To: design team
Subject: kick-off, two-player robot football table

Our customer runs games in bowling centres, holiday parks and family arcades. They want a coin-operated table on which two players, one at each end, steer small radio-controlled robots at football. The sites have no attendant, so the game must look after itself between weekly visits. We expect to build 100 a year.

**Play**
- Playing area at least 850 × 550 mm, visible but out of the players' reach.
- A robot crosses the pitch lengthwise in 2.5 s or less and can kick. The ball is the customer's stock type: 40 mm, 8 g.
- After a goal the ball is back in play within 10 s, untouched.
- Hand controls 650 to 900 mm above the floor.
- Score readable from 10 m beyond either end.

**Site**
- Installed envelope 1.6 × 1.1 m, 1.8 m high. It must pass a 900 mm clear doorway; parts may come off for this.
- At most 130 kg, rolled by two people. Floors are up to 10 mm out of level across the table.
- Indoors, open 12 hours a day. Nobody charges or swaps anything during opening hours. Drinks get spilled on the controls.
- 230 V supply with a CEE 7/7 plug, 60 W in play. EN 60335-2-82 applies.

**Abuse**
- 500 N from a player leaning on the cover over the pitch, 200 N on a control panel.
- 200 N sideways at the highest point of anything that stands above the table.

**Cash and service**
- Takes the customer's 12 V coin acceptor, faceplate 124 × 64 mm.
- Holds a week's takings, 500 coins of 23 × 2.3 mm. The collector must not need access to the electrics, nor the technician to the cash.
- One person opens the pitch with a key, and it stays open by itself. Nothing may drive while it is open.

---

**What the brief really loads**

The robots and ball weigh almost nothing. The structure is sized by people: 500 N on the cover, 200 N on a console, 200 N at the top of the scoreboard. The other hard demand is twelve hours without an attendant, which settles how the robots are powered and how the ball returns.

**A box, a band and a post that comes off**

The well is 970 × 620 mm. Around it goes a cabinet of 1130 × 740 mm, topped by a wider band, 1400 × 790 mm, whose ends slope 11° as consoles.

Digits in the consoles alone would serve the players, not the room. A gantry over the pitch would stand in the way of the lid. I choose one post outside a long side, carrying a double-faced scoreboard with 46 mm digits. At 1:250 these read from 11.5 m. The post bolts on from outside into captive nuts. With it and the outriggers off, the table goes through a door at about 805 mm, over hinges and locks.

The pull at 1583 mm acts 905 mm above the upper arm: 200 × 905 = 181 N m. A 45 × 45 × 2 tube has a section modulus of about 4500 mm³, so it sees 40 MPa. The arms are 356 mm apart and the lower one pushes or pulls the wall with 200 × 905 / 356 = 508 N. A 1.5 mm panel alone would flex there, so a 3 mm backing plate and two upright ribs stand behind it. The upper one loads the band with 508 + 200 = 708 N, on a backing plate without ribs.

The same pull tips the table with 200 × 1.583 = 317 N m. On the cabinet's own feet, 0.34 m from the centre, 112 kg would hold with 374 N m, less about 40 for what hangs toward the post: a margin of 5%. So two outriggers, flat bars of 40 × 12 mm, are bolted across under the cabinet, with feet 0.5 m from the centre on both long sides. With them 120 kg holds with 120 × 9.81 × 0.5 = 589 N m, less the same 40. A bar that carries half the weight on one foot sees 589 N × 0.13 m = 77 N m at the cabinet wall, or 80 MPa. Its nearer bolt, 0.05 m inside that wall, can then pull on the 1.5 mm base with up to 77 / 0.05 = 1540 N. Once the table is level, these feet are turned down until they bear.

**Robots that never need charging by hand**

Batteries alone lose. An average draw of 0.27 A for 12 hours is 3.2 Ah, or eight 400 mAh packs of 26 g: 210 g on a robot of about 300 g. A docking bay needs robots that find it. I make the floor live instead: fourteen stainless strips, 40 mm wide at 44 mm pitch, alternating in polarity at 12 V. Four sprung brushes under each robot are placed so that two always touch opposite poles. They charge a small pack at 0.27 A, and the pack covers the peaks.

Each robot has two 210 rpm gearmotors on 45 mm wheels: π × 0.045 × 210 / 60 = 0.49 m/s. The free run is about 853 mm, so a crossing takes 1.8 s with the start. Rated torque gives 2 × 0.015 / 0.0225 = 1.3 N, or 4.4 m/s². Peak torque would give 2 N a wheel. Half the robot's weight is 1.5 N, so the tyres slip before the motors stall.

A 6 N solenoid with 6 mm stroke works the kicker. Its work, 0.036 J, caps an 8 g ball at 3 m/s. The moving parts take a share, so real shots are slower.

**Getting the ball back**

A goal must swallow the ball. The floor stops 12 mm behind the line and a roof raked at 30° turns the shot down into a trough. Troughs and channels fall 3° to a cup beside the pitch, at the halfway line.

The cup must rise 150 mm. A screw lift would have to reverse at each end. A 75 mm crank runs one way and sets both ends of the stroke itself. Rod, cup, link and ball weigh about 0.38 kg: 3.7 N × 0.075 m × 1.2 for the slanting link = 0.33 N m, against 1 N m rated. The worm gear holds the load. The link leans up to 39°, so long acetal rails take its side thrust. At 10 rpm the lift takes 3 s, and rolling about 3.5 s.

**A lid that people lean on**

The pane is 5 mm toughened glass. Acrylic is some twenty times more flexible and scratches. For 500 N on a 100 mm patch at mid-pane, 3 × 500 / (2π × 5²) × 3.3 = 32 MPa, with about 3.5 mm of sag. The robots' heads are 21 mm below. Twelve rubber blocks under the pane strips stand 0.5 mm above the deck and take the load past the hinges.

The lid weighs about 15 kg, with its centre 0.4 m from the hinges: 59 N m. Two 250 N gas springs act at 127 mm when it is shut, 63 N m, and at 78 mm when open, 39 N m against 36. It stops at 50°, because the scoreboard overhangs it. There a sleeve on one spring catches under the spring's tube and locks, until a hand releases it. Two keyed hooks draw it onto its seal. A sensor under the lid cuts floor and lift and halts both robots.

**Consoles**

The crease behind each console has a 32 × 24 × 1.5 mm angle under it. If that rail alone took 200 N at mid-span, 200 × 787 / 4 / 390 mm³ = 101 MPa, below the 140 MPa at which soft DC01 yields. A raised collar and a domed cover keep spills out of the joystick, and a clear overlay runs unbroken over the digits.

**Two kinds of key-holder**

The coin door carries the acceptor. Below it the cash door opens into a closed 1.2 mm steel vault. Up to its grip slot the cash box holds 148 × 128 × 56 mm = 1.06 litres; 500 coins loosely packed need 0.8. End doors lead to the electrics.

**Processes for a hundred a year**

Press tools and large moulds are out at this volume. Cabinet, band and lid are laser-cut DC01, folded and rolled, welded and powder-coated. Each of these rings is made as two U-shaped halves, welded together. Post and socket are sawn S235 tube, the outriggers drilled flat bar, with nuts welded on for their feet. Well walls and goals are 3 mm ABS, laser-cut and bent hot. The pitch is 12 mm plywood, routed. Robot bodies are sintered nylon, which allows seats, bosses and curved shells without tools. Wheels and dials are turned acetal. Only the silicone tyre, at 400 a year, gets a mould.

**Wiring**

A filter with switch and fuse feeds an enclosed 12 V supply on a tray behind end A. Looms climb the coin-side wall in clips into the band. The score cable runs inside the post. End doors, coin door, band and lid have earth leads; serrated washers bond the post, the frame of the coin and cash doors, and the vault. The threads of that frame's studs are masked before coating.

**Assembly and service**

The welded cabinet gets castors, feet and doors, then electrics, lift and the finished pitch, these three through its open top. The band is fitted out on the bench and bolted down through holes in the deck. Outriggers, post, robots, lid, console covers and scoreboard follow. Robots come out through the lid, and each pack leaves by a hatch underneath.

**Check against the brief**

- Playing area: met, 970 × 620 mm with cut corners, seen through a 920 × 576 mm window and kept from hands by the locked lid.
- Crossing time: met by calculation, 1.8 s. Kick: to be tested.
- Ball return: met by calculation, about 6.5 s; rolling losses to be tested.
- Control height: met, about 730 to 785 mm.
- Score at 10 m: to be tested. The board hangs 0.7 m in from the end, so the digits must read from 10.7 m; 1:250 is a rule of thumb and gives 11.5.
- Envelope: met, 1400 × 1080 × 1583 mm with the outriggers. Doorway: met, about 805 mm with post, scoreboard and outriggers off.
- Mass: not shown until a table is weighed; the estimate is 120 kg with the outriggers. Rolling: missed. On an uneven floor two diagonal castors can carry 120 / 2 = 60 kg each of their 50. Castors for at least 65 kg, half the mass limit, must replace them.
- Uneven floor: met, all feet extend 15 mm; those of the outriggers stand further out and need 10 × 840 / 680 = 12.4 mm.
- Twelve hours unattended: to be tested. It holds only if a robot averages no more than 0.27 A. The week between visits needs a trial too, for brush wear and stuck balls.
- Spills: to be tested.
- 230 V and plug: met. 60 W: to be tested; 4 A at 12 V is 48 W before supply losses.
- EN 60335-2-82: to be tested. The cash door has no earth lead; the vault keeps wiring away from it. Vault and door frame are earthed through the washers under their nuts, or a loose mains wire could reach the door through them.
- 500 N on the pane: met by calculation in the glass at mid-pane, 32 MPa against a strength of 120. At its edge one or two blocks load the deck, which may come down on the well walls; whether these buckle is to be worked out and tested.
- 200 N on a console: met in the rail by calculation; the 1.5 mm sheet between rail and end wall, with its holes, is to be tested.
- 200 N on the scoreboard: met in the post, 40 MPa against 235; the sheet around its fixings is to be tested. Stability: met in the balance, about 549 N m against 317, as long as the outriggers are on and their feet bear, but missed in the base sheet around their bolts: 3 × 1540 / (2π × 1.5²) = 327 MPa, before any factor for the span, is past DC01's 140. A thicker plate must spread that pull, and the joint is then to be tested.
- Coin acceptor: met for 12 V and a 124 × 64 mm faceplate; the customer must still confirm the screw spacing, drawn as 110 × 50 mm. 500 coins: met by volume if they lie level. The chute stands 45 mm off the box's centre, so the heap under it may reach the grip slot; to be tested.
- Separate access: met, as the cash lock is ordered to a key of its own, but with two weaknesses. Someone with the coin-door key could fish through the 37 × 77 mm chute, and someone inside the cabinet with a spanner could undo the vault's nuts. Both stay open until the chute gets a baffle and the nuts a guard.
- Lid opened by one person: met, as the springs carry it, 63 N m against 59. Lid stays open: met. New springs alone would hold it by only 3 N m plus their friction stops, so one spring has a sleeve that locks by itself when the lid is fully open, and is released by hand to shut it. Ageing springs must be replaced.
- Nothing drives while open: missed. It rests on one reflex sensor, which an object laid over it would deceive. An interlock switch worked by a tongue on the lid must also break the supply to floor, lift and radio; without radio the robots halt. Still to be worked out are the tongue's way in, since the lid slides 12 mm onto its hooks when it is fitted, the contacts for 12 V and 5 V, and their leads.

For the customer: the interlock switch, the thicker plates at the outrigger bolts and the stronger castors are not yet in the model that follows. They protect people, so no table should be released without them.

design.py (build123d, millimetres) builds the pieces and their assembly, and ends with product, the parts list, where each made piece names the folder of its shop programs. Its other words: bodies: what moves as one, the first standing still; joins: how the copies of a body hold; joints: a tree, each at 0 in the pose drawn; stops: copies that meet at the end of a range; loops: pins that close a linkage; springs: their two ends; cables: drawn only; order: each copy with the way it comes from, and how far; show: about six seconds of the product at work; beside: lies by the product; carries: the load of its use; yearly: how many are made in a year; spec: the ratings, loads, sizes and flows of such a product; drives: what moves each axis; tools: tool points with their payload. Part 1 of 4:

FILE: design.py
"""Robot football arcade table: two radio-driven robots on a powered pitch under a glazed lid."""
import functools
import math

from build123d import *


# ---------------------------------------------------------------- cabinet
T = 1.5  # steel sheet of cabinet, band and lid
CORNER_R = 35
EDGE_BREAK = 0.2  # on the cut edges of the large panels that a hand meets; small pieces are tumbled
CAB_W, CAB_L, CAB_FOOT, CAB_TOP = 740, 1130, 55, 615
LEDGE_X, END_LEDGE = 340, 24  # inner edge of the flanges that cabinet and band meet on; those at the ends turn outward for the console covers
BAND_BOLT_X, BAND_BOLT_YS = 353, (210, 420)
BASE_Z, BASE_SKIRT = 70, 15
CASTER_X, CASTER_Y, CASTER_HOLES, CASTER_D, CASTER_H, CASTER_TRAIL, PAD_T = 295, 518, 38, 50, 67, 18, 5  # off the floor while the table stands on its feet
LEVELLER_X, LEVELLER_Y, LEVELLER_D = 340, 460, 56
LEVELLER_H, LEVELLER_PITCH, LEVELLER_TURNS = 115, 1.75, 6  # M12 stems; two turns up set the table on its castors
OUTRIGGER, OUTRIGGER_Y, OUTRIGGER_BOLT_X, OUTRIGGER_FOOT_X, OUTRIGGER_FOOT_H, OUTRIGGER_TURNS = (1040, 40, 12), 300, 320, 500, 85, 4  # bars across under the cabinet, against tipping
WELD_NUTS = {8: (14, 8, 6.5, True), 12: (19, 12, 10, True)}  # DIN 929: flats, thread, height
RAIL_Y, RAIL_DEPTH, RAIL_SCREW_X, BASE_RAIL_Y, RIB_TOP = 150, 30, 324, 160, 500
VENT, VENT_YS, VENT_ZS = (70, 3), (155, 280, 405), range(225, 401, 25)
INLET_Y, INLET_Z, INLET_D, INLET_DEPTH = -345, 150, 50, 12
DOOR_W, DOOR_H, DOOR_X, DOOR_Z = 608, 404, 7, 335  # at both ends the door reaches a little further on the side of its lock
COIN_W, COIN_H, COIN_Z = 240, 400, 325  # the coin frame, where the wall leaves it free
COIN_FRAME, FRAME_STUD_U, FRAME_STUD_VS = (290, 430), 136, (-165, -15, 180)
COIN_DOOR_W, COIN_DOOR_H, COIN_DOOR_V, CASH_DOOR_H, CASH_DOOR_V = 200, 165, 102.5, 185, -92.5
DOOR_DEPTH, DOOR_GAP, DOOR_LIFT, PIVOT_IN, PIVOT_SIDE = 19.5, 2, 1.6, 10, 13
FREE_SWING = round(2 * math.degrees(math.atan2(PIVOT_SIDE + DOOR_GAP, PIVOT_IN)), 1)  # until a door's face meets the edge of its opening
STAY_SWING, STAY_R, STAY_T, STAY_PIN, DOOR_STOP = 100, 100, 4, 6, 25
STOP_ANGLE = math.degrees(math.asin((T + DOOR_STOP + STAY_PIN / 2 - PIVOT_IN) / STAY_R))
LOCK_IN, LOCK_D, LOCK_FLATS, LOCK_DEPTH, CAM_REACH, CAM_R, CAM_T, CAM_SQUARE = 22, 19, 16, 22, 27, 8, 3, 6.2  # 19 mm cam lock
CAM_WASHER = (12, 1.6)
KEY_EYE, KEY_RING_R, KEY_WIRE, KEY_HANG = 27, 12, 1.6, 1.5
ACCEPTOR_U, ACCEPTOR_V, ACCEPTOR_HOLES = 50, -14, (50, 110)
VAULT_W, VAULT_DEPTH, VAULT_H, VAULT_T = 250, 160, 196, 1.2  # inside of the closed room behind the cash door; its roof lies midway between the lugs of the two doors
CHUTE, CHUTE_IN = (40, 80, 1.5, 3, 0, 24), 75  # coin chute on its roof: width, depth, wall, corner, ends; how far behind the frame
CASH_BOX, CASH_U, CASH_GRIP, CASH_PULL = (150, 130, 90), 10, (80, 22), 180
SHOULDER_D, SHOULDER_L = 6, 4  # pivot screws
LUG_W, LUG_T, LUG_HOLE, ANGLE_T = 44, 6, PIVOT_IN - T, 2

# ---------------------------------------------------------------- band, consoles and lid
BAND_W, BAND_L, DECK_Z = 790, 1400, 755
SLOPE, SLOPE_Y = 11, 562  # the consoles fall away from here
FRONT_Z = DECK_Z - (BAND_L / 2 - SLOPE_Y) * math.tan(math.radians(SLOPE))
DECK_RAIL = (24, 32)
STUD_YS, STUD_Z, STUD_HOLE = (360, 455, 550), 688, 20
LID_LOCK_Y, LID_LOCK_Z = 345, 722
KEEPER_BAR, HOOK_W = (12, 19), 8  # the bar that the hook of a lid lock draws down, above its axis
COVER_SCREWS = [(x, -688) for x in (-300, 0, 300)] + [(x, -590) for x in (-370, 370)]
LEDGE_SCREWS = [(x, -578) for x in (-200, 0, 200)]
CONTROL_S, OVERLAY_T, CARD_T, OVERLAY_H, CONTROL_SPAN, DISPLAY_SPAN = 58, 2, 0.5, 100, (-295, 25), (62, 293)
STICK_U, KICK_U, DIAL_U, START_U = -222, -130, -38, 252
BUTTON_HOLE, BUTTON_TRAVEL, STICK_BALL_D, STICK_BALL_Z, STICK_PIVOT, STICK_STUDS = 24, 2, 30, 32, -10, (84, 40)  # 24 mm arcade holes
STICK_TILT, DIAL_PUSH = 10, 1
DUST_R, DUST_T, DUST_ANGLE = 20, 1.2, 41  # the dust cover is a dome about the pivot of the stick
STICK_SEAT = STICK_BALL_Z - STICK_BALL_D / 2 + 1
DIAL_D, DIAL_H, DIAL_R, DIAL_Z, DIAL_NECK, DIAL_BORE, DIAL_SCREW_Z = 50, 15, 1.5, 7, (22, 7), (6.1, 11), 3.5
TIME_U, TIME_W, CREDIT_U, CREDIT_W, DIGIT_H = 135, 62, 196, 42, 30
CONSOLE_BOARD, CONSOLE_HOLES, CONSOLE_BOARD_U, CONSOLE_STANDOFF, DIGIT_T = (140, 58), (128, 46), 160, 10, 9.5
BOARD_T = 1.6
LID_L, LID_TOP, LID_GAP, RIM_T, PULL = 1120, 780, 2, 3, (100, 12)
SEAL_T, TAPE_FREE = 3, 4.5  # foam before it is squeezed by a third
LID_SWING = 50  # the gas springs stop the lid under the scoreboard, which overhangs it
WINDOW_W, WINDOW_L, WINDOW_CUT = 576, 920, (88, 50)
PANE_W, PANE_L, PANE_T, TAPE_T, STUD_HEAD = 616, 960, 5, 3, 1
STRIP_L, STRIP_T, STRIP_STUDS, STRIP_STUD_OFF = 420, 1, 300, 14
HINGE_Y, HINGE_L, HINGE_LEAF, HINGE_HOLES = 425, 70, 22, 44
HINGE_X, HINGE_Z = -BAND_W / 2 - 4.5, DECK_Z + LID_GAP / 2
RIM_H = LID_TOP - T - DECK_Z - LID_GAP
RIM_Z = LID_TOP - T - RIM_H / 2
STRUT_Y, STRUT_HOLE, STRUT_T, STRUT_STROKE = 522, 12.5, 4, 100  # gas springs
STRUT_FOOT, STRUT_HEAD = (-358, CAB_TOP + T + STRUT_HOLE), (-170, LID_TOP - T - STRUT_HOLE)
STRUT_L = math.dist(STRUT_FOOT, STRUT_HEAD)

# ---------------------------------------------------------------- pitch and ball return
WELL_W, WELL_L, WELL_CUT, WALL_T, WALL_FOOT = 620, 970, (104, 60), 3, 26
PITCH_Z, PITCH_T = CAB_TOP - T, 12
FLOOR_T, FLOOR_STRIPS, FLOOR_PITCH, FLOOR_GAP, FLOOR_STUD_Y = 1, 14, 44, 4, 60  # live strips, further apart than a brush tip is wide
WALL_Z = PITCH_Z + PITCH_T
FLOOR_Z, WALL_H = WALL_Z + FLOOR_T, DECK_Z - 3 - WALL_Z
SIDE_SCREW_YS, END_SCREW_XS, WALL_SCREW_OFF = (-380, -100, 100, 380), (-180, -140, 140, 180), 17
GOAL_W, GOAL_H, BALL_D = 200, 60, 40
GOAL_DEPTH, GOAL_SILL, GOAL_RAKE = 77, 12, 30  # the floor runs on under a keeper's wheel, and a raked roof turns shots down into the trough
PIT_Y = WELL_L / 2 + GOAL_SILL
SERVE_Z, SERVE_D = 640, 50  # sill and width of the hole that the ball comes back through
FALL, CHUTE_W, CHANNEL_H, CHANNEL_Y, CHANNEL_Z, CHANNEL_TONGUE = 3, 50, 45, (27, 548), 501, 19
TROUGH_X, TROUGH_W, TROUGH_Z, STOP_GAP, GOAL_EYE = (-317, 110), 66, 552, 9, (-250, 571)
CRANK_R, LINK_L, CRANK_T, LINK_T, CRANK_Z = 75, 120, 8, 3, 206  # ball lift
STAND_X, STAND_W, STAND_T, STAND_BOLTS, STAND_TAB_Y = -WELL_W / 2 - WALL_T, 104, 2, (28, 50), 42
ROD, GUIDE_W, GUIDE_L, GUIDE_H, GUIDE_PLAY, GUIDE_HOLES, GUIDE_Z = 12, 40, 50, 29, 0.15, (27, 34), 440
GUIDE_RAILS, RAIL_BACK = 120, 17.2  # rails take the side thrust of the link, which swings behind them
ROD_X = STAND_X - GUIDE_H + GUIDE_PLAY + ROD / 2
ROD_PIN_Z, ROD_TAIL = CRANK_Z - CRANK_R + LINK_L, 8
CUP_Z, CUP_SOCKET, CUP_PIN = 469, 14, 7
LIFT_MOTOR_HOLES = [(u, v) for u in (-9, 9) for v in (-9, 24)]  # JGY-370 gearmotor
LIFT_EYE_Z, LIFT_SWITCH_R, CRANK_HUB, CRANK_TIP, SHAFT_Z = 514, 62, 11, 7, (560, 700)

# ---------------------------------------------------------------- post and scoreboard
POST, POST_WALL, POST_R, POST_X, ARM_ZS = 45, 2, 4, -440, (322, 678)
PLATE_W, PLATE_H, PLATE_T, PLATE_BOLTS, BACKING_T, WAY_D = 170, 90, 6, 120, 3, 30
SOCKET, SOCKET_Z, SOCKET_FLOOR, CAP_T, CAP_HOLES = 80, 1163, 5, 5, 62
SIGN_Z, SIGN_SHELF, SIGN_DEPTH, SIGN_T, FACE_T = 1243, 1385, 84, 1.2, 3
SIGN_LEFT, SIGN_RIGHT = -506, -62
SIGN = [(SIGN_RIGHT, SIGN_Z, 20), (SIGN_RIGHT, SIGN_SHELF, 20), (-246, SIGN_SHELF, 25), (-268, 1420, 25), (-264, 1492, 45), (-324, 1500, 12),
        (-338, 1558, 55), (-415, 1585, 80), (-460, 1577, 14), (-456, 1538, 12), (-520, 1534, 35), (-509, 1472, 12), (-548, 1432, 45),
        (-540, 1380, 18), (SIGN_LEFT, 1379, 12), (SIGN_LEFT, SIGN_Z, 20)]  # outline of the mascot: x, z, radius
SCORE_X, SCORE_Z, SCORE_PITCH, SCORE_W, SCORE_H = -203, 1304, 117, 86, 62
SCORE_BOARD, SCORE_HOLES, SCORE_STANDOFF, CARRIER_Y, SCORE_LOOP = (224, 84), (214, 72), 12, 20, 22
FOOTBALL_X, FOOTBALL_Z, FOOTBALL_D, FOOTBALL_T, TONGUE_W, TONGUE_HOLES, BRACKET_HOLE = -153, 1440, 180, 5, 80, 56, 10
SPINE_T, SPINE_H, SPINE_X, SPINE_Z, CLEAT_HOLE, SPINE_SCREW_X = 3, 17, (-484, -84), SIGN_Z + SIGN_T, 10, -362

# ---------------------------------------------------------------- electrics
TRAY_X, TRAY_Y, TRAY_W, TRAY_L, TRAY_H, TRAY_FOOT = -35, -350, 480, 220, 20, 20
SUPPLY_U, SUPPLY_HOLES, FILTER_U, FILTER_HOLES, METER_UV, METER_HOLES = -90, (80, 120), -200, 76, (5, 70), 44
MAIN_U, MAIN_BOARD, MAIN_HOLES, MAIN_STANDOFF = 135, (160, 120), (150, 110), 12
SPEAKER_XS, SPEAKER_Y, SPEAKER_HOLES = (-120, 120), 330, 82
EARTH_XYS = [(-335, -270), (-335, -400), (335, 400), (335, -230)]  # the stud of the mains earth, then those for the leads of doors, band and lid
RISER_Y, RISER_TOP, CLIP_ZS, CLIP_RISE = 510, (322, 530), (260, 400, 540), 5.5  # the looms climb the coin-side wall and pass the end of the pitch
SERRATED = {4: (8, 4.3, 1), 5: (10, 5.3, 1.2), 6: (11, 6.4, 1.4), 8: (15, 8.4, 1.6)}  # washers that lock, and bite through the coat: outside, bore, height
RADIO_BOARD = (30, 16)
# keyed plugs on the boards: x, y, angle
MAIN_PLUGS = {"power": (-70, 10, 90), "floor": (-70, -20, 90), "lift": (-70, 36, 90), "meter": (-70, -40, 90), "score": (-48, 52, 0), "radio": (-22, 52, 0), "console B": (10, 52, 0),
              "console A": (45, 52, 0), "coin": (70, 35, 90), "lid": (70, 15, 90), "left speaker": (70, -12, 90), "right speaker": (70, -32, 90),
              "goal A": (-45, -52, 0), "goal B": (-25, -52, 0), "cup": (-5, -52, 0), "low": (15, -52, 0), "high": (35, -52, 0)}
CONSOLE_PLUGS = {"loom": (30, 23, 0), "stick": (-42, 23, 0), "kick": (-20, 23, 0), "dial": (-2, 23, 0), "start": (52, 23, 0)}
SCORE_PLUGS = {"in": (-86, 0, 90), "out": (86, 0, 90)}
ROBOT_PLUGS = {"left": (14, 18, 0), "right": (14, -18, 0), "pack": (-14, 18, 180), "brushes": (-14, -18, 0), "coil": (21, 8, 90)}

# ---------------------------------------------------------------- robots: x forward, z = 0 on the pitch
WHEEL_D, RIM_D, TYRE_W, TYRE_STRETCH, TRACK = 45, 37, 8, 1.5, 82
AXLE_Z, MOTOR_FACE = WHEEL_D / 2, 30
HUB_D, HUB_Z, RIM_LIP, WHEEL_BORE, WHEEL_SCREW_Z = 12, -9, 1, 3, -7
PAN_Z, PAN_TOP = 4, 7
ROLLER_X, ROLLER_D = -43, 8
KICK_X, KICK_Z, KICK_ARM, KICK_STROKE, FOOT_X = 26, 40, 10, 6, 45
KICK_LEAN = math.degrees(math.atan2(KICK_STROKE / 2, KICK_ARM))
COIL_X, COIL_L, COIL_H, COIL_Z, SPRING_L = 4, 30, 14, KICK_Z + KICK_ARM, 14
CLAMP_Z, CLAMP_T, CLAMP_SCREWS = AXLE_Z + 5, 2.5, [(10, -24), (-10, 24)]
PACK_X, PACK = -24, (13, 44, 30)
ROBOT_BOARD, ROBOT_BOARD_X, ROBOT_BOARD_Z, ROBOT_HOLES = (50, 44), -12, 60, [(0, -18), (0, 18)]
SHELL_SCREWS = [(x, s * y) for x, y in ((21, 25), (-41, 17)) for s in (-1, 1)]
SKID_XY, SKID_Z, SKID_R = (38, 24.5), 1, 9.5
# Two of the four tips lie on strips of opposite polarity wherever the robot stands and however it is turned.
BRUSHES = [(-37, 29.5, 0, 21), (-37, -29.5, 0, 21), (14, 0, 90, 21), (-12, 0, -35, 33)]  # tip x, y; bearing of the leaf; its lead, from the tip
BRUSH_W, BRUSH_T, BRUSH_L, BRUSH_BEND, BRUSH_SCREW, TIP_D, TIP_H = 5, 0.15, 35, 19, 27, 3, 2.5
HATCH_SCREW, HATCH_EAR, PACK_SOCKET_Y = (-9.5, 12), 8, 15
PACK_LOOP_ZS = (24, 53)  # foot and crown of the slack in the pack's leads
SWITCH_X, SWITCH_Z, SWITCH_HOLES, SWITCH_TRAVEL = -41, 50, 19, 3  # behind the back vent
SHELL_WALL, NECK_Z, HEAD_X, HEAD_Z, HEAD_R = 2, 78, -13, 95, 21.5
SHELL = [(PAN_TOP, -54, 36, 35, 3.3), (20, -56, 44, 35, 3.2), (33, -55, 47, 35, 3.0), (46, -53, 43, 35.5, 2.9), (58, -50, 34, 35.5, 2.9),
         (70, -48, 24, 33, 2.9), (80, -48, 10, 30, 2.6), (90, -50, -7, 27, 2.4), (100, -51, -24, 21, 2.2), (106, -49, -37, 11, 2.0)]  # z, tail, nose, half width, fullness
ROBOTS = {"white": (-72, -82, 20), "red": (238, -20, 180)}  # x, y, heading
BALL_XY, BALL_KG = (-95, 105), 0.008

CUT = Mode.SUBTRACT


# ================================================================ features
def chain(corners, closed=False):
    """Lines and arcs through corners (u, v) or (u, v, radius)."""
    points, stops, count = [Vector(c[0], c[1]) for c in corners], [], len(corners)
    for k, (corner, p) in enumerate(zip(corners, points)):
        if len(corner) < 3 or not corner[2] or not closed and k in (0, count - 1):
            stops.append((p, None, p))
            continue
        a, b = (points[k - 1] - p).normalized(), (points[(k + 1) % count] - p).normalized()
        half, r = math.radians(a.get_angle(b)) / 2, corner[2]
        stops.append((p + a * (r / math.tan(half)), p + (a + b).normalized() * (r / math.sin(half) - r), p + b * (r / math.tan(half))))
    edges = []
    for k, (start, middle, end) in enumerate(stops):
        if middle is not None:
            edges.append(Edge.make_three_point_arc(start, middle, end))
        if (closed or k < count - 1) and (stops[(k + 1) % count][0] - end).length > 1e-6:
            edges.append(Edge.make_line(end, stops[(k + 1) % count][0]))
    return edges


def outline(plane, corners):
    """A closed sketch through the corners."""
    return plane * Face(Wire(chain(corners, True)))


def turn(a, b, c):
    """1 where the way a, b, c turns left, -1 where it turns right."""
    return math.copysign(1, (b[0] - a[0]) * (c[1] - b[1]) - (b[1] - a[1]) * (c[0] - b[0]))


def bent(plane, corners, t):
    """Section of bent sheet. The corners trace one face and the metal lies to its left; inside radius t unless a corner gives that face's own."""
    points = [Vector(c[0], c[1]) for c in corners]
    lefts = [Vector(a.Y - b.Y, b.X - a.X).normalized() for a, b in zip(points, points[1:])]
    near, far = [corners[0]], [tuple(points[0] + lefts[0] * t)[:2]]
    for k in range(1, len(corners) - 1):
        way = turn(*corners[k - 1:k + 2])
        r = corners[k][2] if len(corners[k]) > 2 else 2 * t if way > 0 else t
        q = points[k] + (lefts[k - 1] + lefts[k]) * (t / (1 + lefts[k - 1].dot(lefts[k])))
        near.append((*corners[k][:2], r))
        far.append((q.X, q.Y, r - way * t))
    return outline(plane, [*near, corners[-1], tuple(points[-1] + lefts[-1] * t)[:2], *far[::-1]])


def circles(plane, d, spots=((0, 0),)):
    with BuildSketch(plane) as sketch:
        with Locations(*spots):
            Circle(d / 2)
    return sketch.sketch


def panes(plane, w, h, r=0, spots=((0, 0),)):
    with BuildSketch(plane) as sketch:
        with Locations(*spots):
            RectangleRounded(w, h, r) if r else Rectangle(w, h)
    return sketch.sketch


def hexagon(plane, flats):
    with BuildSketch(plane) as sketch:
        RegularPolygon(flats / 2, 6, major_radius=False)
    return sketch.sketch


def flatted(plane, d, back, front):
    """A circle with flats at those distances from its centre."""
    with BuildSketch(plane) as sketch:
        Circle(d / 2)
        with Locations((0, (front - back) / 2)):
            Rectangle(2 * d, back + front, mode=Mode.INTERSECT)
    return sketch.sketch


def pierce(sketch, reach=8):
    extrude(sketch, amount=reach, both=True, mode=CUT)


def holes(plane, d, spots=((0, 0),), reach=8):
    pierce(circles(plane, d, spots), reach)


def block(xs, ys, zs, r=0, mode=Mode.ADD):
    extrude(panes(level(min(zs)), abs(xs[1] - xs[0]), abs(ys[1] - ys[0]), r, [(sum(xs) / 2, sum(ys) / 2)]), amount=abs(zs[1] - zs[0]), mode=mode)


def boss(d, z0, z1, spots=((0, 0),), mode=Mode.ADD):
    extrude(circles(level(z0), d, spots), amount=z1 - z0, mode=mode)


def lead_in(plane, sketch, size=0.5):
    """Chamfers the mouth of a hole or pocket that opens along the plane's normal. sketch(plane, more) draws it, so much wider."""
    loft([sketch(plane, 2 * size), sketch(plane.offset(-size), 0)], mode=CUT)


def countersink(plane, d, size=0.5):
    lead_in(plane, lambda at, more: circles(at, d + more), size)


def spun(corners, mode=Mode.ADD):
    """Revolves a section (radius, z) about Z."""
    revolve(outline(Plane.XZ, corners), Axis.Z, mode=mode)


def flange(edge, into, toward, length, reach, t=T):
    """Folds a flange from part of a sheet's edge, with a relief at each end. edge: middle of the outer corner; into: the way into the sheet."""
    section = Plane(edge, x_dir=into, z_dir=Vector(into).cross(Vector(toward)))
    extrude(outline(section, [(-1, -1), (3 * t, -1), (3 * t, t + 1), (-1, t + 1)]), amount=length / 2 + t, both=True, mode=CUT)
    extrude(bent(section, [(0, reach), (0, 0), (4 * t, 0)], t), amount=length / 2, both=True)


def break_edges(faces, size, where=lambda edge: True):
    """Breaks the long square edges of a sheet's outline, cut-outs and large holes. Size 0 leaves the sheet as the laser cuts it."""
    if size:
        normals = {}
        for face in faces:
            for edge in face.edges().filter_by(lambda e: e.length > (100 if e.is_closed else 10) and where(e)):
                normals.setdefault(edge, []).append(face.normal_at(edge @ 0.5))
        chamfer([edge for edge, (a, b) in normals.items() if abs(a.dot(b)) < 0.5], size)


def off_seam(edge):
    """The butt seams of the halves, at y = 0, stay square for welding."""
    return abs(edge.center().Y) > 1


def level(z):
    return Plane.XY.offset(z)


def across(x):
    """Sketch plane at x, with y and z as its axes."""
    return Plane.YZ.offset(x)


def along(y):
    """Sketch plane at y, with x and z as its axes."""
    return Plane.XZ.offset(-y)


def grid(w, h, u=0, v=0):
    return [(u + i * w / 2, v + j * h / 2) for i in (-1, 1) for j in (-1, 1)]


def pair(w, u=0, v=0):
    return [(u - w / 2, v), (u + w / 2, v)]


def octagon(w, l, cut, r=0):
    quarter = [(w / 2, l / 2 - cut[1], r), (w / 2 - cut[0], l / 2, r)]
    half = quarter + [(-x, y, r) for x, y, r in quarter[::-1]]
    return half + [(-x, -y, r) for x, y, r in half]


def polar(r, degrees):
    return r * math.cos(math.radians(degrees)), r * math.sin(math.radians(degrees))


def frame(origin, up=(0, 0, 1), right=None):
    return Location(Plane(origin, x_dir=right or ((0, 1, 0) if abs(up[0]) > 0.9 else (1, 0, 0)), z_dir=up))


FLIP, HALF_TURN = Rot(180, 0, 0), Rot(0, 0, 180)
ENDS = [Location(), HALF_TURN]
CONSOLE = Pos(0, -BAND_L / 2, FRONT_Z) * Rot(SLOPE, 0, 0) * Pos(0, CONTROL_S, 0)
CONSOLES = [end * CONSOLE for end in ENDS]
WINDOW = octagon(WINDOW_W, WINDOW_L, WINDOW_CUT, 30)
CASTER_XYS, LEVELLER_XYS = grid(2 * CASTER_X, 2 * CASTER_Y), grid(2 * LEVELLER_X, 2 * LEVELLER_Y)
OUTRIGGER_BOLTS, OUTRIGGER_FEET = grid(2 * OUTRIGGER_BOLT_X, 2 * OUTRIGGER_Y), grid(2 * OUTRIGGER_FOOT_X, 2 * OUTRIGGER_Y)
FRAME_STUDS = [(s * FRAME_STUD_U, v) for v in FRAME_STUD_VS for s in (-1, 1)]
BAND_BOLTS = [(i * BAND_BOLT_X, j * y) for i in (-1, 1) for j in (-1, 1) for y in BAND_BOLT_YS]
TRAY_HOLES = grid(TRAY_W - 80, TRAY_L + TRAY_FOOT)
TRAY_STUDS = [(TRAY_X + u, TRAY_Y + v) for u, v in TRAY_HOLES]
SPEAKER_STUDS = [p for x in SPEAKER_XS for p in grid(SPEAKER_HOLES, SPEAKER_HOLES, x, SPEAKER_Y)]
FLOOR_XS = [(k - (FLOOR_STRIPS - 1) / 2) * FLOOR_PITCH for k in range(FLOOR_STRIPS)]
FLOOR_STUDS = [(x, FLOOR_STUD_Y * (-1) ** k) for k, x in enumerate(FLOOR_XS)]
WALL_SCREWS = [(s * (WELL_W / 2 + WALL_SCREW_OFF), y) for s in (-1, 1) for y in SIDE_SCREW_YS] + [(x, s * (WELL_L / 2 + WALL_SCREW_OFF)) for s in (-1, 1) for x in END_SCREW_XS]
STAND_SCREWS = [(-WELL_W / 2 - WALL_SCREW_OFF, s * STAND_TAB_Y) for s in (-1, 1)]
RAIL_SCREWS = grid(2 * RAIL_SCREW_X, 2 * PIT_Y - RAIL_DEPTH - 4)
RADIO_SCREWS = pair(RADIO_BOARD[0] + 12)
STRIPS = [end * place for end in ENDS for place in (Pos(0, PANE_L / 2 + 2), *(Pos(PANE_W / 2 + 2, y) * Rot(0, 0, -90) for y in (-PANE_L / 4, PANE_L / 4)))]
LID_STUDS = [tuple((place * Pos(u, STRIP_STUD_OFF)).position)[:2] for place in STRIPS for u, _ in pair(STRIP_STUDS)]
LID_SWITCH_XY = (LID_STUDS[4][0] + 12, PANE_L / 4)
KEEPER_X, KEEPER_YS = BAND_W / 2 - LOCK_DEPTH - CAM_T / 2, (-LID_LOCK_Y, LID_LOCK_Y)
CLEATS = [frame((SIGN_RIGHT - SIGN_T, 0, SCORE_Z + 30), (-1, 0, 0), (0, 0, 1)), frame((SIGN_LEFT + SIGN_T, 0, SCORE_Z + 6), (1, 0, 0), (0, 0, -1))]
CROWN = (Vector(SIGN[6][0], 0, SIGN[6][1]) - Vector(SIGN[7][0], 0, SIGN[7][1])).normalized()
CLEATS.append(frame(Vector(SIGN[7][0], 0, SIGN[7][1]) + CROWN * 36, (CROWN.Z, 0, -CROWN.X), -CROWN) * Pos(0, 0, SIGN_T))
FACE_SCREWS = [(SPINE_SCREW_X, SPINE_Z + CLEAT_HOLE)] + [(p.X, p.Z) for p in ((cleat * Pos(0, 0, CLEAT_HOLE)).position for cleat in CLEATS)]


# ================================================================ cabinet
def u_wall(w, l, z0, z1, t=T):
    """Half of a wall that runs round the table, from the middle of one side to the middle of the other."""
    extrude(bent(level(z0), [(-w / 2, 0), (-w / 2, -l / 2, CORNER_R), (w / 2, -l / 2, CORNER_R), (w / 2, 0)], t), amount=z1 - z0, dir=(0, 0, 1))


def post_holes(x, z):
    holes(across(x), 9, [(-PLATE_BOLTS / 2, z)])
    holes(across(x), WAY_D, [(0, z)])


def cabinet_half(inlet, edge):
    straight, lift_gap = CAB_L / 2 - CORNER_R - 4, 45
    with BuildPart() as half:
        u_wall(CAB_W, CAB_L, CAB_FOOT, CAB_TOP)
        flange((CAB_W / 2, -straight / 2, CAB_TOP), (0, 0, -1), (-1, 0, 0), straight, CAB_W / 2 - LEDGE_X)
        flange((-CAB_W / 2, -(straight + lift_gap) / 2, CAB_TOP), (0, 0, -1), (1, 0, 0), straight - lift_gap, CAB_W / 2 - LEDGE_X)
        flange((0, T - CAB_L / 2, CAB_TOP + T), (0, 0, -1), (0, -1, 0), CAB_W - 2 * CORNER_R - 8, END_LEDGE)
        pierce(panes(along(-CAB_L / 2), DOOR_W + 2 * DOOR_GAP, DOOR_H + 2 * DOOR_LIFT, 1, [(DOOR_X if inlet else -DOOR_X, DOOR_Z)]))
        pierce(panes(across(CAB_W / 2), COIN_W, COIN_H, 4, [(0, COIN_Z)]))
        holes(across(CAB_W / 2), 4, [(u, COIN_Z + v) for u, v in FRAME_STUDS])
        pierce(panes(across(-CAB_W / 2), *VENT, 1, [(-y, z) for y in VENT_YS for z in VENT_ZS]))
        holes(level(CAB_TOP), 4.2, LEDGE_SCREWS, 3)  # M3 clinch nuts
        holes(level(CAB_TOP), 8.7, BAND_BOLTS, 3)  # M6 clinch nuts
        post_holes(-CAB_W / 2, ARM_ZS[0])
        if inlet:
            holes(across(-CAB_W / 2), INLET_D, [(INLET_Y, INLET_Z)])
        else:
            mirror(about=Plane.XZ, mode=Mode.REPLACE)
        break_edges(half.faces(), edge, off_seam)
    return half.part


def make_cabinet_front(edge=EDGE_BREAK):
    return cabinet_half(True, edge)


def make_cabinet_back(edge=EDGE_BREAK):
    return cabinet_half(False, edge)


def make_base(edge=EDGE_BREAK):
    w, l = CAB_W - 2 * T, CAB_L - 2 * T
    with BuildPart() as base:
        extrude(panes(level(0), w, l, CORNER_R - T), amount=T)
        for s in (-1, 1):
            flange((s * w / 2, 0, T), (-s, 0, 0), (0, 0, -1), l - 2 * CORNER_R - 6, BASE_SKIRT)
            flange((0, s * l / 2, T), (0, -s, 0), (0, 0, -1), w - 2 * CORNER_R - 6, BASE_SKIRT)
        holes(level(0), 6.6, [p for x, y in CASTER_XYS for p in grid(CASTER_HOLES, CASTER_HOLES, x, y)])
        holes(level(0), 13, LEVELLER_XYS)
        holes(level(0), 8.7, [(STAND_X + STAND_BOLTS[0], s * STAND_BOLTS[1] / 2) for s in (-1, 1)])
        holes(level(0), 4, EARTH_XYS + TRAY_STUDS + SPEAKER_STUDS)
        slots = [(x, y + 10 * k) for x in SPEAKER_XS for y in (SPEAKER_Y, -BASE_RAIL_Y + 90) for k in range(-3, 4)]
        pierce(panes(level(0), 60, 5, 2, slots))  # sound and air slots
        break_edges(base.faces(), edge, lambda e: e.center().Z < T / 2)
    return base.part


def make_caster_pad():
    x, y, foot = CAB_W / 2 - T - CASTER_X, CAB_L / 2 - T - CASTER_Y, (LEVELLER_X - CASTER_X, LEVELLER_Y - CASTER_Y)
    with BuildPart() as pad:  # fills the corner, so that the walls stand on it
        extrude(outline(level(0), [(-29, -25, 8), (foot[0] - 14, foot[1] - 18, 8), (x, foot[1] - 18), (x, y, CORNER_R - T), (-29, y)]), amount=PAD_T, dir=(0, 0, 1))
        holes(level(0), 6, grid(CASTER_HOLES, CASTER_HOLES))
        holes(level(0), 13, [foot])
    return pad.part


def make_outrigger():
    length, width, t = OUTRIGGER
    with BuildPart() as bar:  # the cabinet's walls stand on it
        extrude(panes(level(0), length, width, 8), amount=t)
        holes(level(0), 13, pair(2 * OUTRIGGER_FOOT_X), t + 1)
        holes(level(0), 6.6, pair(2 * OUTRIGGER_BOLT_X), t + 1)
    return bar.part


def make_outrigger_boss():
    with BuildPart() as seat:  # under the base, level with the foot of the walls
        boss(20, 0, BASE_Z - CAB_FOOT)
        boss(6, 0, BASE_Z - CAB_FOOT, mode=CUT)
    return seat.part


def make_cross_rail():
    with BuildPart() as rail:
        extrude(bent(across(0), [(0, -RAIL_DEPTH), (0, 0), (-RAIL_DEPTH, 0)], T), amount=CAB_W / 2 - 4, both=True)
        holes(level(0), 2.6, pair(2 * RAIL_SCREW_X, 0, -RAIL_DEPTH / 2 - 2), 2)
    return rail.part


def make_wall_rib():
    with BuildPart() as rib:  # carries the thrust of the post
        extrude(bent(level(0), [(0, RAIL_DEPTH), (0, 0), (RAIL_DEPTH, 0)], T), amount=(RIB_TOP - BASE_Z - T) / 2, both=True)
    return rib.part


def make_backing_plate():
    with BuildPart() as plate:
        extrude(panes(level(0), PLATE_W, PLATE_H, 5), amount=BACKING_T)
        holes(level(0), 9, pair(PLATE_BOLTS))
        holes(level(0), WAY_D)
    return plate.part


def make_inlet_ring():
    with BuildPart() as ring:
        boss(INLET_D + 4, 0, INLET_DEPTH)
        boss(INLET_D, 0, INLET_DEPTH, mode=CUT)
    return ring.part


def make_inlet_plate():
    with BuildPart() as plate:
        boss(INLET_D + 10, 0, T)
        holes(level(0), 16.4)  # M16 cable gland
    return plate.part


def angle(t, foot, leaf, width):
    """A bracket: foot on z = 0 along +y, leaf along +z with its outer face on y = 0."""
    extrude(bent(across(0), [(0, leaf), (0, 0), (foot, 0)], t), amount=width / 2, both=True)


def make_pivot_lug():
    with BuildPart() as lug:
        extrude(panes(along(0), LUG_W, 2 * LUG_HOLE, 0, [(0, LUG_HOLE)]), amount=LUG_T, dir=(0, 1, 0))
        holes(along(0), 4, [(0, LUG_HOLE)])
    return lug.part


def make_lock_catch():
    edge = LOCK_IN + DOOR_GAP
    with BuildPart() as catch:
        extrude(bent(along(0), [(edge + 20, -T), (edge, -T), (edge, -DOOR_DEPTH), (edge - 12, -DOOR_DEPTH)], T), amount=30, both=True)
    return catch.part


def tray(w, h, depth, t):
    """Four flanges folded to -z from a face on z = 0."""
    extrude(bent(along(0), [(w / 2, -depth), (w / 2, 0), (-w / 2, 0), (-w / 2, -depth)], t), amount=h / 2 - 2 * t - 0.5, both=True)
    extrude(bent(across(0), [(h / 2, -depth), (h / 2, 0), (-h / 2, 0), (-h / 2, -depth)], t), amount=w / 2 - 2 * t - 0.5, both=True)


def door(w, h, lock):
    tray(w, h, DOOR_DEPTH, T)
    holes(along(0), SHOULDER_D + 0.3, [(PIVOT_SIDE - w / 2, -PIVOT_IN)], h)
    pierce(flatted(Plane(lock), LOCK_D + 0.3, LOCK_FLATS / 2 + 0.15, LOCK_FLATS / 2 + 0.15), 3)


END_LOCK, CASH_LOCK = Pos(DOOR_W / 2 - LOCK_IN, 0), Pos(COIN_DOOR_W / 2 - LOCK_IN, 0)
COIN_LOCK = Pos(0, COIN_DOOR_H / 2 + DOOR_LIFT - DOOR_GAP - LOCK_IN) * Rot(0, 0, 90)


def make_end_door():
    with BuildPart() as panel:
        door(DOOR_W, DOOR_H, END_LOCK)
    return panel.part


def make_door_stay():
    pin, front, back, reach = STAY_SWING + STOP_ANGLE, 3 * T - PIVOT_IN, DOOR_DEPTH - PIVOT_IN, STAY_R + 10
    with BuildPart() as stay:  # lies on the door's bottom flange, about its pivot; its screw comes round against the stop
        extrude(outline(level(0), [(12, front, 2), (reach, front, 2), (reach, back, 5), (*polar(reach, pin - 5), 8), (*polar(reach, pin + 6), 8), (12, back, 5)]), amount=STAY_T, dir=(0, 0, 1))
        holes(level(0), STAY_PIN, [polar(STAY_R, pin)])
    return stay.part


def make_door_stop():
    with BuildPart() as gusset:  # stands on the base, against the wall under an end door
        block((0, DOOR_STOP), (0, DOOR_Z - DOOR_H / 2 - DOOR_LIFT - BASE_Z - T - 1), (-LUG_T / 2, LUG_T / 2), 1)
    return gusset.part


def make_coin_frame(edge=EDGE_BREAK):
    with BuildPart() as plate:
        extrude(panes(level(0), *COIN_FRAME, 5), amount=-T)
        for h, v in ((COIN_DOOR_H, COIN_DOOR_V), (CASH_DOOR_H, CASH_DOOR_V)):
            pierce(panes(level(0), COIN_DOOR_W + 2 * DOOR_GAP, h + 2 * DOOR_LIFT, 1, [(0, v)]))
        holes(level(0), 4.5, FRAME_STUDS)
        break_edges(plate.faces(), edge)
    return plate.part


def make_coin_door():
    with BuildPart() as panel:
        door(COIN_DOOR_W, COIN_DOOR_H, COIN_LOCK)
        pierce(panes(level(0), 42, 102, 2, [(ACCEPTOR_U, ACCEPTOR_V)]), 3)  # 124 x 64 coin acceptor
        holes(level(0), 4.5, grid(*ACCEPTOR_HOLES, ACCEPTOR_U, ACCEPTOR_V), 3)
    return panel.part


def make_cash_door():
    with BuildPart() as panel:
        door(COIN_DOOR_W, CASH_DOOR_H, CASH_LOCK)
    return panel.part


def hood(w, depth, ear, height, t=WALL_T):
    """A U that stands on a wall at y = 0 by two ears."""
    x = w / 2
    extrude(bent(level(0), [(-x - ear, 0), (-x, 0), (-x, depth), (x, depth), (x, 0), (x + ear, 0)], t), amount=height, dir=(0, 0, 1))


VAULT_V = CASH_DOOR_V - CASH_DOOR_H / 2 - DOOR_LIFT  # its floor is level with the sill


def make_vault():
    with BuildPart() as vault:
        hood(VAULT_W, VAULT_DEPTH, (COIN_FRAME[0] - VAULT_W) / 2, VAULT_H, VAULT_T)
        holes(along(0), 4.5, [(u, v - VAULT_V) for u, v in FRAME_STUDS[:4]], 3)
    return vault.part


def vault_plate():
    block((-VAULT_W / 2 - VAULT_T, VAULT_W / 2 + VAULT_T), (0, VAULT_DEPTH + VAULT_T), (0, VAULT_T), 2 * VAULT_T)


def make_vault_floor():
    with BuildPart() as plate:
        vault_plate()
        pierce(panes(level(0), LUG_W + 2, 4 * LUG_HOLE + 2, 1, [(PIVOT_SIDE - COIN_DOOR_W / 2, 0)]))  # round the door's pivot lug
    return plate.part


def make_vault_roof():
    w, depth, wall, r = CHUTE[:4]
    with BuildPart() as plate:
        vault_plate()
        pierce(panes(level(0), w - 2 * wall, depth - 2 * wall, r - wall, [(ACCEPTOR_U, CHUTE_IN)]))
    return plate.part


def make_box_guide():
    with BuildPart() as guide:
        angle(VAULT_T, 16, 20, CASH_BOX[1])
    return guide.part


def tube(w, h, wall, r, z0, z1):
    extrude(panes(level(z0), w, h, r), amount=z1 - z0)
    extrude(panes(level(z0), w - 2 * wall, h - 2 * wall, r - wall), amount=z1 - z0, mode=CUT)


def make_coin_chute():
    with BuildPart() as chute:
        tube(*CHUTE)
    return chute.part


def make_cash_box():
    with BuildPart() as box:
        tray(*CASH_BOX, 1)
        pierce(panes(along(CASH_BOX[1] / 2), *CASH_GRIP, 10, [(0, CASH_GRIP[1] - CASH_BOX[2])]))
    return box.part


def make_lock_cam():
    with BuildPart() as cam:
        extrude(outline(level(0), [(-CAM_R, -CAM_R, CAM_R), (CAM_REACH, -CAM_R, 4), (CAM_REACH, CAM_R, 4), (-CAM_R, CAM_R, CAM_R)]), amount=CAM_T, dir=(0, 0, 1))
        pierce(panes(level(0), CAM_SQUARE + 0.2, CAM_SQUARE + 0.2))
    return cam.part


def make_electrics_tray():
    y, foot = TRAY_L / 2, TRAY_L / 2 + TRAY_FOOT
    with BuildPart() as plate:
        extrude(bent(across(0), [(-foot, 0), (T - y, 0), (T - y, TRAY_H - T), (y - T, TRAY_H - T), (y - T, 0), (foot, 0)], T), amount=TRAY_W / 2, both=True)
        holes(level(0), 4.5, TRAY_HOLES, 3)
        holes(level(TRAY_H), 3.4, grid(*SUPPLY_HOLES, SUPPLY_U), 3)
        holes(level(TRAY_H), 4.2, grid(*MAIN_HOLES, MAIN_U), 3)
        holes(level(TRAY_H), 2.6, [(FILTER_U, s * FILTER_HOLES / 2) for s in (-1, 1)] + pair(METER_HOLES, *METER_UV), 3)
    return plate.part


# ================================================================ band and lid
DECK_LINE = [(BAND_L / 2, FRONT_Z), (SLOPE_Y, DECK_Z), (-SLOPE_Y, DECK_Z), (-BAND_L / 2, FRONT_Z)]


def band_half(front, edge):
    straight, lift_gap, drop = BAND_L / 2 - CORNER_R - 4, 45, T / math.cos(math.radians(SLOPE))
    with BuildPart() as half:
        u_wall(BAND_W, BAND_L, CAB_TOP, DECK_Z - T)
        knee = -SLOPE_Y + T * math.tan(math.radians(SLOPE / 2))
        pierce(outline(across(0), [(knee, DECK_Z - T), (knee, DECK_Z), (-BAND_L / 2, DECK_Z), (-BAND_L / 2, FRONT_Z - drop)]), BAND_W)
        flange((BAND_W / 2, -straight / 2, CAB_TOP), (0, 0, 1), (-1, 0, 0), straight, BAND_W / 2 - LEDGE_X)
        flange((-BAND_W / 2, -straight / 2, CAB_TOP), (0, 0, 1), (1, 0, 0), straight, BAND_W / 2 - LEDGE_X)
        flange((0, -BAND_L / 2, CAB_TOP), (0, 0, 1), (0, 1, 0), BAND_W - 2 * CORNER_R - 8, 22)
        block((-CAB_W / 2, 0), (-lift_gap, lift_gap), (CAB_TOP, CAB_TOP + T), mode=CUT)
        holes(level(CAB_TOP), 7, BAND_BOLTS, 3)
        holes(level(CAB_TOP), 4.2, COVER_SCREWS, 3)  # M3 clinch nuts
        holes(across(0), STUD_HOLE, [(-y, STUD_Z) for y in STUD_YS], BAND_W)
        holes(across(-BAND_W / 2), 5.4, pair(HINGE_HOLES, -HINGE_Y, 2 * HINGE_Z - RIM_Z))  # M4 clinch nuts
        pierce(flatted(Plane((BAND_W / 2, -LID_LOCK_Y, LID_LOCK_Z), (0, 1, 0), (1, 0, 0)), LOCK_D + 0.3, LOCK_FLATS / 2 + 0.15, LOCK_FLATS / 2 + 0.15))
        post_holes(-BAND_W / 2, ARM_ZS[1])
        break_edges(half.faces(), edge, lambda e: off_seam(e) and e.center().Z < CAB_TOP + 2 * T)
        if not front:
            mirror(about=Plane.XZ, mode=Mode.REPLACE)
    return half.part


def make_band_front(edge=EDGE_BREAK):
    return band_half(True, edge)


def make_band_back(edge=EDGE_BREAK):
    return band_half(False, edge)


def control_holes(plane, dial):
    holes(plane, BUTTON_HOLE + 0.3, [(STICK_U, 0), (KICK_U, 0)], 3)
    holes(plane, dial, [(DIAL_U, 0)], 3)


def display_holes(plane):
    holes(plane, BUTTON_HOLE + 0.3, [(START_U, 0)], 3)
    for u, w in ((TIME_U, TIME_W), (CREDIT_U, CREDIT_W)):
        pierce(panes(plane, w + 1, DIGIT_H + 1, 0, [(u, 0)]), 3)


def make_deck(edge=EDGE_BREAK):
    with BuildPart() as deck:
        extrude(bent(across(0), DECK_LINE, T), amount=BAND_W / 2, both=True)
        fillet([e for e in deck.edges() if abs(e.length - T) < 0.01 and abs(e.center().Y) > BAND_L / 2 - 1], CORNER_R)
        pierce(outline(level(DECK_Z), WINDOW))
        holes(level(DECK_Z), 14, BAND_BOLTS + STAND_SCREWS)  # a driver reaches the screws below
        holes(level(DECK_Z), 12.3, [LID_SWITCH_XY])
        pierce(panes(level(DECK_Z), 30, 22, 2, [(KEEPER_X, y + 6) for y in KEEPER_YS]))
        pierce(panes(level(DECK_Z), 226, 34, 5, [(-259, s * (STRUT_Y - 6)) for s in (-1, 1)]))
        for console in map(Plane, CONSOLES):
            control_holes(console, 9.3)
            display_holes(console)
            holes(console, 4, grid(*STICK_STUDS, STICK_U), 3)
            holes(console, 4.2, grid(*CONSOLE_HOLES, CONSOLE_BOARD_U), 3)
        top = [e for face in deck.faces().filter_by(lambda f: f.normal_at().Z > 0.9) for e in face.edges()]
        break_edges(deck.faces(), edge, lambda e: e in top)
    return deck.part


def make_deck_rail():
    with BuildPart() as rail:  # stiffens the crease behind a console
        extrude(bent(across(0), [(0, -DECK_RAIL[1]), (0, 0), (-DECK_RAIL[0], 0)], T), amount=BAND_W / 2 - T, both=True)
    return rail.part


def make_console_cover(edge=EDGE_BREAK):
    x, near, far = BAND_W / 2 - 2, -CAB_L / 2 - 2, 2 - BAND_L / 2
    with BuildPart() as cover:
        extrude(outline(level(0), [(-x, far, CORNER_R - 2), (x, far, CORNER_R - 2), (x, near, 3), (-x, near, 3)]), amount=T, dir=(0, 0, 1))
        holes(level(0), 3.4, COVER_SCREWS + LEDGE_SCREWS)
        break_edges(cover.faces(), edge)
    return cover.part


def overlay(span, t=OVERLAY_T):
    extrude(panes(level(0), span[1] - span[0], OVERLAY_H, 2, [(sum(span) / 2, 0)]), amount=t)


def make_control_overlay():
    with BuildPart() as plate:
        overlay(CONTROL_SPAN)
        control_holes(level(0), 18)
    return plate.part


def make_display_card():
    with BuildPart() as card:
        overlay(DISPLAY_SPAN, CARD_T)
        display_holes(level(0))
    return card.part


def make_display_overlay():
    with BuildPart() as plate:  # clear, unbroken over the digits, and bonded all round them
        overlay(DISPLAY_SPAN)
        holes(level(0), BUTTON_HOLE + 0.3, [(START_U, 0)], 3)
    return plate.part


def make_dial():
    (d, neck), (bore, deep) = DIAL_NECK, DIAL_BORE
    with BuildPart() as dial:
        spun([(bore / 2, 0.5), (bore / 2 + 0.5, 0), (d / 2, 0), (d / 2, neck, 0.4), (DIAL_D / 2, neck), (DIAL_D / 2, DIAL_H, DIAL_R), (0, DIAL_H), (0, deep), (bore / 2, deep)])
        extrude(circles(along(0), 3, [(0, DIAL_SCREW_Z)]), amount=-DIAL_D, mode=CUT)
    return dial.part


def make_strut_bracket():
    with BuildPart() as bracket:
        angle(STRUT_T, LID_L / 2 - RIM_T - STRUT_Y - SHOULDER_L / 2, STRUT_HOLE + 9, 22)  # on the lid its foot reaches the rim
        holes(along(0), 4, [(0, STRUT_HOLE)], 5)
    return bracket.part


def make_lid_top(edge=EDGE_BREAK):
    with BuildPart() as top:
        extrude(panes(level(0), BAND_W, LID_L, CORNER_R), amount=T)
        pierce(outline(level(0), WINDOW))
        break_edges(top.faces(), edge, lambda e: e.center().Z > T / 2)
    return top.part


def make_lid_rim(edge=EDGE_BREAK):
    with BuildPart() as rim:
        u_wall(BAND_W, LID_L, -RIM_H / 2, RIM_H / 2, RIM_T)
        holes(across(-BAND_W / 2), 5.4, pair(HINGE_HOLES, -HINGE_Y))
        pierce(panes(across(BAND_W / 2), *PULL, 5))
        break_edges(rim.faces(), edge, lambda e: abs(e.center().Z) > RIM_H / 2 - 1)
    return rim.part


def make_lid_keeper():
    reach = LID_TOP - T - LID_LOCK_Z
    with BuildPart() as keeper:
        angle(ANGLE_T, 20, reach - KEEPER_BAR[0], 24)
        pierce(panes(along(0), 10, HOOK_W + 3, 1, [(0, reach - KEEPER_BAR[1] - (HOOK_W + 3) / 2)]), 3)
    return keeper.part


def make_lid_hook():
    bar, back = KEEPER_BAR[1], 1 - CAM_R - HOOK_W
    ramp = [(1 - CAM_R, bar - 0.45, 2), (10, bar + 0.8, 1)]  # picks up a lid that stands 3 high, and draws it onto its seal
    with BuildPart() as hook:
        extrude(outline(level(0), [(CAM_R, -CAM_R, CAM_R - 1), (CAM_R, CAM_R, CAM_R - 1), (1 - CAM_R, CAM_R, 2), *ramp, (10, bar + HOOK_W - 1, 3), (back, bar + HOOK_W - 1, 8), (back, -CAM_R, 8)]),
                amount=CAM_T, dir=(0, 0, 1))
        pierce(panes(level(0), CAM_SQUARE + 0.2, CAM_SQUARE + 0.2))
    return hook.part


STRIP_DROP = PANE_T + TAPE_T - STUD_HEAD
BUFFER_H = LID_TOP - T - STUD_HEAD - STRIP_DROP - STRIP_T - DECK_Z - 0.5


def make_pane_strip():
    with BuildPart() as strip:
        extrude(bent(across(0), [(STRIP_STUD_OFF + 20, 0), (0, 0), (0, -STRIP_DROP), (-14, -STRIP_DROP)], STRIP_T), amount=STRIP_L / 2, both=True)
        holes(level(0), 4.5, pair(STRIP_STUDS, 0, STRIP_STUD_OFF), 2)
    return strip.part


def make_pane():
    with BuildPart() as pane:
        extrude(panes(level(0), PANE_W, PANE_L, 10), amount=PANE_T)
    return pane.part


def make_pane_buffer():
    with BuildPart() as buffer:  # comes down on the deck when a player leans on the pane
        block((-20, 20), (-13, -3), (-BUFFER_H, 0))
    return buffer.part


def make_glazing_tape():
    with BuildPart() as tape:
        tube(PANE_W, PANE_L, 12, 13, TAPE_T - TAPE_FREE, TAPE_T)
    return tape.part

def make_lid_seal():
    edge = BAND_W / 2
    with BuildPart() as seal:  # the rim squeezes only its bevel, so that a key draws the lid down
        sweep(outline(along(0), [(edge - 8, 0), (edge, 0), (edge, SEAL_T / 2), (edge - RIM_T - 0.5, SEAL_T), (edge - 8, SEAL_T)]), path=panes(level(0), BAND_W, LID_L, CORNER_R).wire())
    return seal.part


# ================================================================ pitch and ball return
def make_pitch():
    w, l = WELL_W + 2 * WALL_FOOT + 4, WELL_L + 2 * WALL_FOOT + 4
    with BuildPart() as pitch:
        extrude(panes(level(0), w, l, 10), amount=PITCH_T)
        pierce(panes(level(0), GOAL_W + 8, 80, 4, [(0, s * (PIT_Y + 40)) for s in (-1, 1)]), PITCH_T)
        pierce(panes(level(0), 80, 64, 4, [(STAND_X + 0.5 - 40, 0)]), PITCH_T)
        holes(level(0), 4, FLOOR_STUDS + RAIL_SCREWS + STAND_SCREWS, PITCH_T)
        holes(level(0), 2.5, WALL_SCREWS + RADIO_SCREWS, PITCH_T)
    return pitch.part


def make_floor_strip():
    with BuildPart() as strip:
        extrude(panes(level(0), FLOOR_PITCH - FLOOR_GAP, WELL_L - 2, 2), amount=FLOOR_T)
        holes(level(0), 3, [(0, FLOOR_STUD_Y)])
    return strip.part


def make_floor_filler():
    with BuildPart() as filler:
        extrude(panes(level(0), FLOOR_GAP - 0.4, WELL_L - 2, 1), amount=FLOOR_T)
    return filler.part


def make_goal_sill():
    with BuildPart() as sill:
        block((1 - GOAL_W / 2, GOAL_W / 2 - 1), (-0.8, GOAL_SILL), (0, FLOOR_T), 1)
    return sill.part


def side_wall():
    angle(WALL_T, WALL_FOOT, WALL_H, WELL_L - 2 * WELL_CUT[1] - 2)
    holes(level(0), 4, [(u, WALL_SCREW_OFF) for u in SIDE_SCREW_YS], 4)


def make_side_wall():
    with BuildPart() as wall:
        side_wall()
    return wall.part


def make_serve_wall():
    with BuildPart() as wall:
        side_wall()
        block((-32, 32), (-1, WALL_FOOT), (0, 2 * WALL_T + 1), mode=CUT)
        holes(along(0), SERVE_D, [(0, SERVE_Z - WALL_Z + SERVE_D / 2)])
        holes(level(0), 4, pair(2 * STAND_TAB_Y, 0, WALL_SCREW_OFF), 4)
    return wall.part


def make_end_wall():
    x, knee = WELL_W / 2, WELL_W / 2 - WELL_CUT[0]
    foot = (GOAL_W / 2 + 8, knee - 10)
    with BuildPart() as wall:
        extrude(bent(level(FLOOR_T + 0.5), [(-x, -WELL_CUT[1]), (-knee, 0, 10), (knee, 0, 10), (x, -WELL_CUT[1])], WALL_T), amount=WALL_H - FLOOR_T - 0.5, dir=(0, 0, 1))
        for s in (-1, 1):
            flange((s * sum(foot) / 2, 0, 0), (0, 0, 1), (0, 1, 0), foot[1] - foot[0], WALL_FOOT, WALL_T)
        pierce(panes(along(0), GOAL_W, 2 * GOAL_H, 5, [(0, FLOOR_T)]))
        holes(level(0), 4, [(u, WALL_SCREW_OFF) for u in END_SCREW_XS], 4)
    return wall.part


def make_goal():
    with BuildPart() as goal:
        hood(GOAL_W + 4, GOAL_DEPTH - WALL_T, 24, GOAL_H + 6)
    return goal.part


def make_goal_roof():
    run = GOAL_DEPTH - WALL_T - 5
    with BuildPart() as roof:
        extrude(bent(across(0), [(0, 18), (0, 0), (run, -run * math.tan(math.radians(GOAL_RAKE)))], WALL_T), amount=GOAL_W / 2 + 1.9, both=True)
    return roof.part


def make_lift_shaft():
    with BuildPart() as shaft:
        hood(SERVE_D + 2, 49, 22, SHAFT_Z[1] - SHAFT_Z[0])
        for s in (-1, 1):
            block((s * 20, s * 60), (-1, 2 * WALL_T + 1), (0, WALL_Z + 3 * WALL_T - SHAFT_Z[0]), mode=CUT)
    return shaft.part


def u_chute(w, length, height):
    extrude(bent(across(0), [(-w / 2, height), (-w / 2, 0), (w / 2, 0), (w / 2, height)], T), amount=length, dir=(1, 0, 0))


def make_channel():
    length = (CHANNEL_Y[1] - CHANNEL_Y[0]) / math.cos(math.radians(FALL))
    sides = length - CHANNEL_TONGUE
    with BuildPart() as channel:
        u_chute(CHUTE_W, sides, CHANNEL_H)
        block((sides - 30, length), (5 - CHUTE_W / 2, CHUTE_W / 2 - 5), (0, T), 12)  # a tongue of its floor reaches into the cabinet's corner
        block((length - TROUGH_W + 10, sides), (-CHUTE_W, CHUTE_W), (22, CHANNEL_H), mode=CUT)  # the trough ends over this notch
    return channel.part


TROUGH = Pos(TROUGH_X[0], 0, TROUGH_Z) * Rot(0, -FALL, 0)
TROUGH_EYE = (TROUGH.inverse() * Pos(GOAL_EYE[0], 0, GOAL_EYE[1])).position


def make_goal_trough():
    length, height = TROUGH_X[1] - TROUGH_X[0], PITCH_Z - 2 - TROUGH_Z
    with BuildPart() as trough:
        rise = length * math.tan(math.radians(FALL))
        u_chute(TROUGH_W, length - STOP_GAP, height)
        extrude(bent(along(0), [(length - STOP_GAP, 0), (length, 0), (length, height - rise - 2)], T), amount=TROUGH_W / 2 - 5, both=True)  # a tongue of its floor is bent up at the far end
        pierce(outline(along(0), [(0, height), (length, height - rise), (length, height)]), CHUTE_W)
        holes(along(0), 12.3, [(TROUGH_EYE.X, TROUGH_EYE.Z)], CHUTE_W)
    return trough.part


LIFT_EYES = [(0, LIFT_EYE_Z), (0, CRANK_Z - LIFT_SWITCH_R), (0, CRANK_Z + LIFT_SWITCH_R)]
LIFT_MOTOR = frame((STAND_X + STAND_T, 0, CRANK_Z), (-1, 0, 0), (0, 0, 1))
LIFT_MOTOR_SCREWS = [(v, CRANK_Z + u) for u, v in LIFT_MOTOR_HOLES]


def make_lift_stand():
    z0 = BASE_Z + T
    with BuildPart() as stand:
        extrude(bent(along(0), [(0, PITCH_Z), (0, z0), (45, z0)], STAND_T), amount=STAND_W / 2, both=True)
        for s in (-1, 1):
            for low, high in ((z0 + 20, CRANK_Z - 30), (CRANK_Z + 30, PITCH_Z - 40)):
                flange((0, s * STAND_W / 2, (low + high) / 2), (0, -s, 0), (1, 0, 0), high - low, 18, STAND_T)
            flange((STAND_T, s * STAND_TAB_Y, PITCH_Z), (0, 0, -1), (-1, 0, 0), STAND_W - 2 * STAND_TAB_Y, 24, STAND_T)
        holes(level(PITCH_Z), 2.7, [(x - STAND_X, y) for x, y in STAND_SCREWS], 3)
        holes(level(z0), 6.6, [(STAND_BOLTS[0], s * STAND_BOLTS[1] / 2) for s in (-1, 1)], 3)
        holes(across(0), 9, [(0, CRANK_Z)], 3)
        holes(across(0), 3.4, LIFT_MOTOR_SCREWS, 3)
        holes(across(0), 12.3, LIFT_EYES, 3)
        holes(across(0), 5.4, grid(*GUIDE_HOLES, 0, GUIDE_Z), 3)
    return stand.part


def make_crank():
    with BuildPart() as crank:
        extrude(outline(level(0), [(-CRANK_HUB, -CRANK_HUB, 6), (CRANK_HUB, -CRANK_HUB, 20), (CRANK_R + CRANK_TIP, -CRANK_TIP, 6), (CRANK_R + CRANK_TIP, CRANK_TIP, 6),
                                   (CRANK_HUB, CRANK_HUB, 20), (-CRANK_HUB, CRANK_HUB, 6)]), amount=CRANK_T, dir=(0, 0, 1))
        boss(6, 0, CRANK_T, mode=CUT)
        countersink(-level(0), 6)
        boss(4, 0, CRANK_T, [(CRANK_R, 0)], CUT)
        extrude(circles(along(0), 4, [(0, CRANK_T / 2)]), amount=-CRANK_HUB, mode=CUT)
    return crank.part
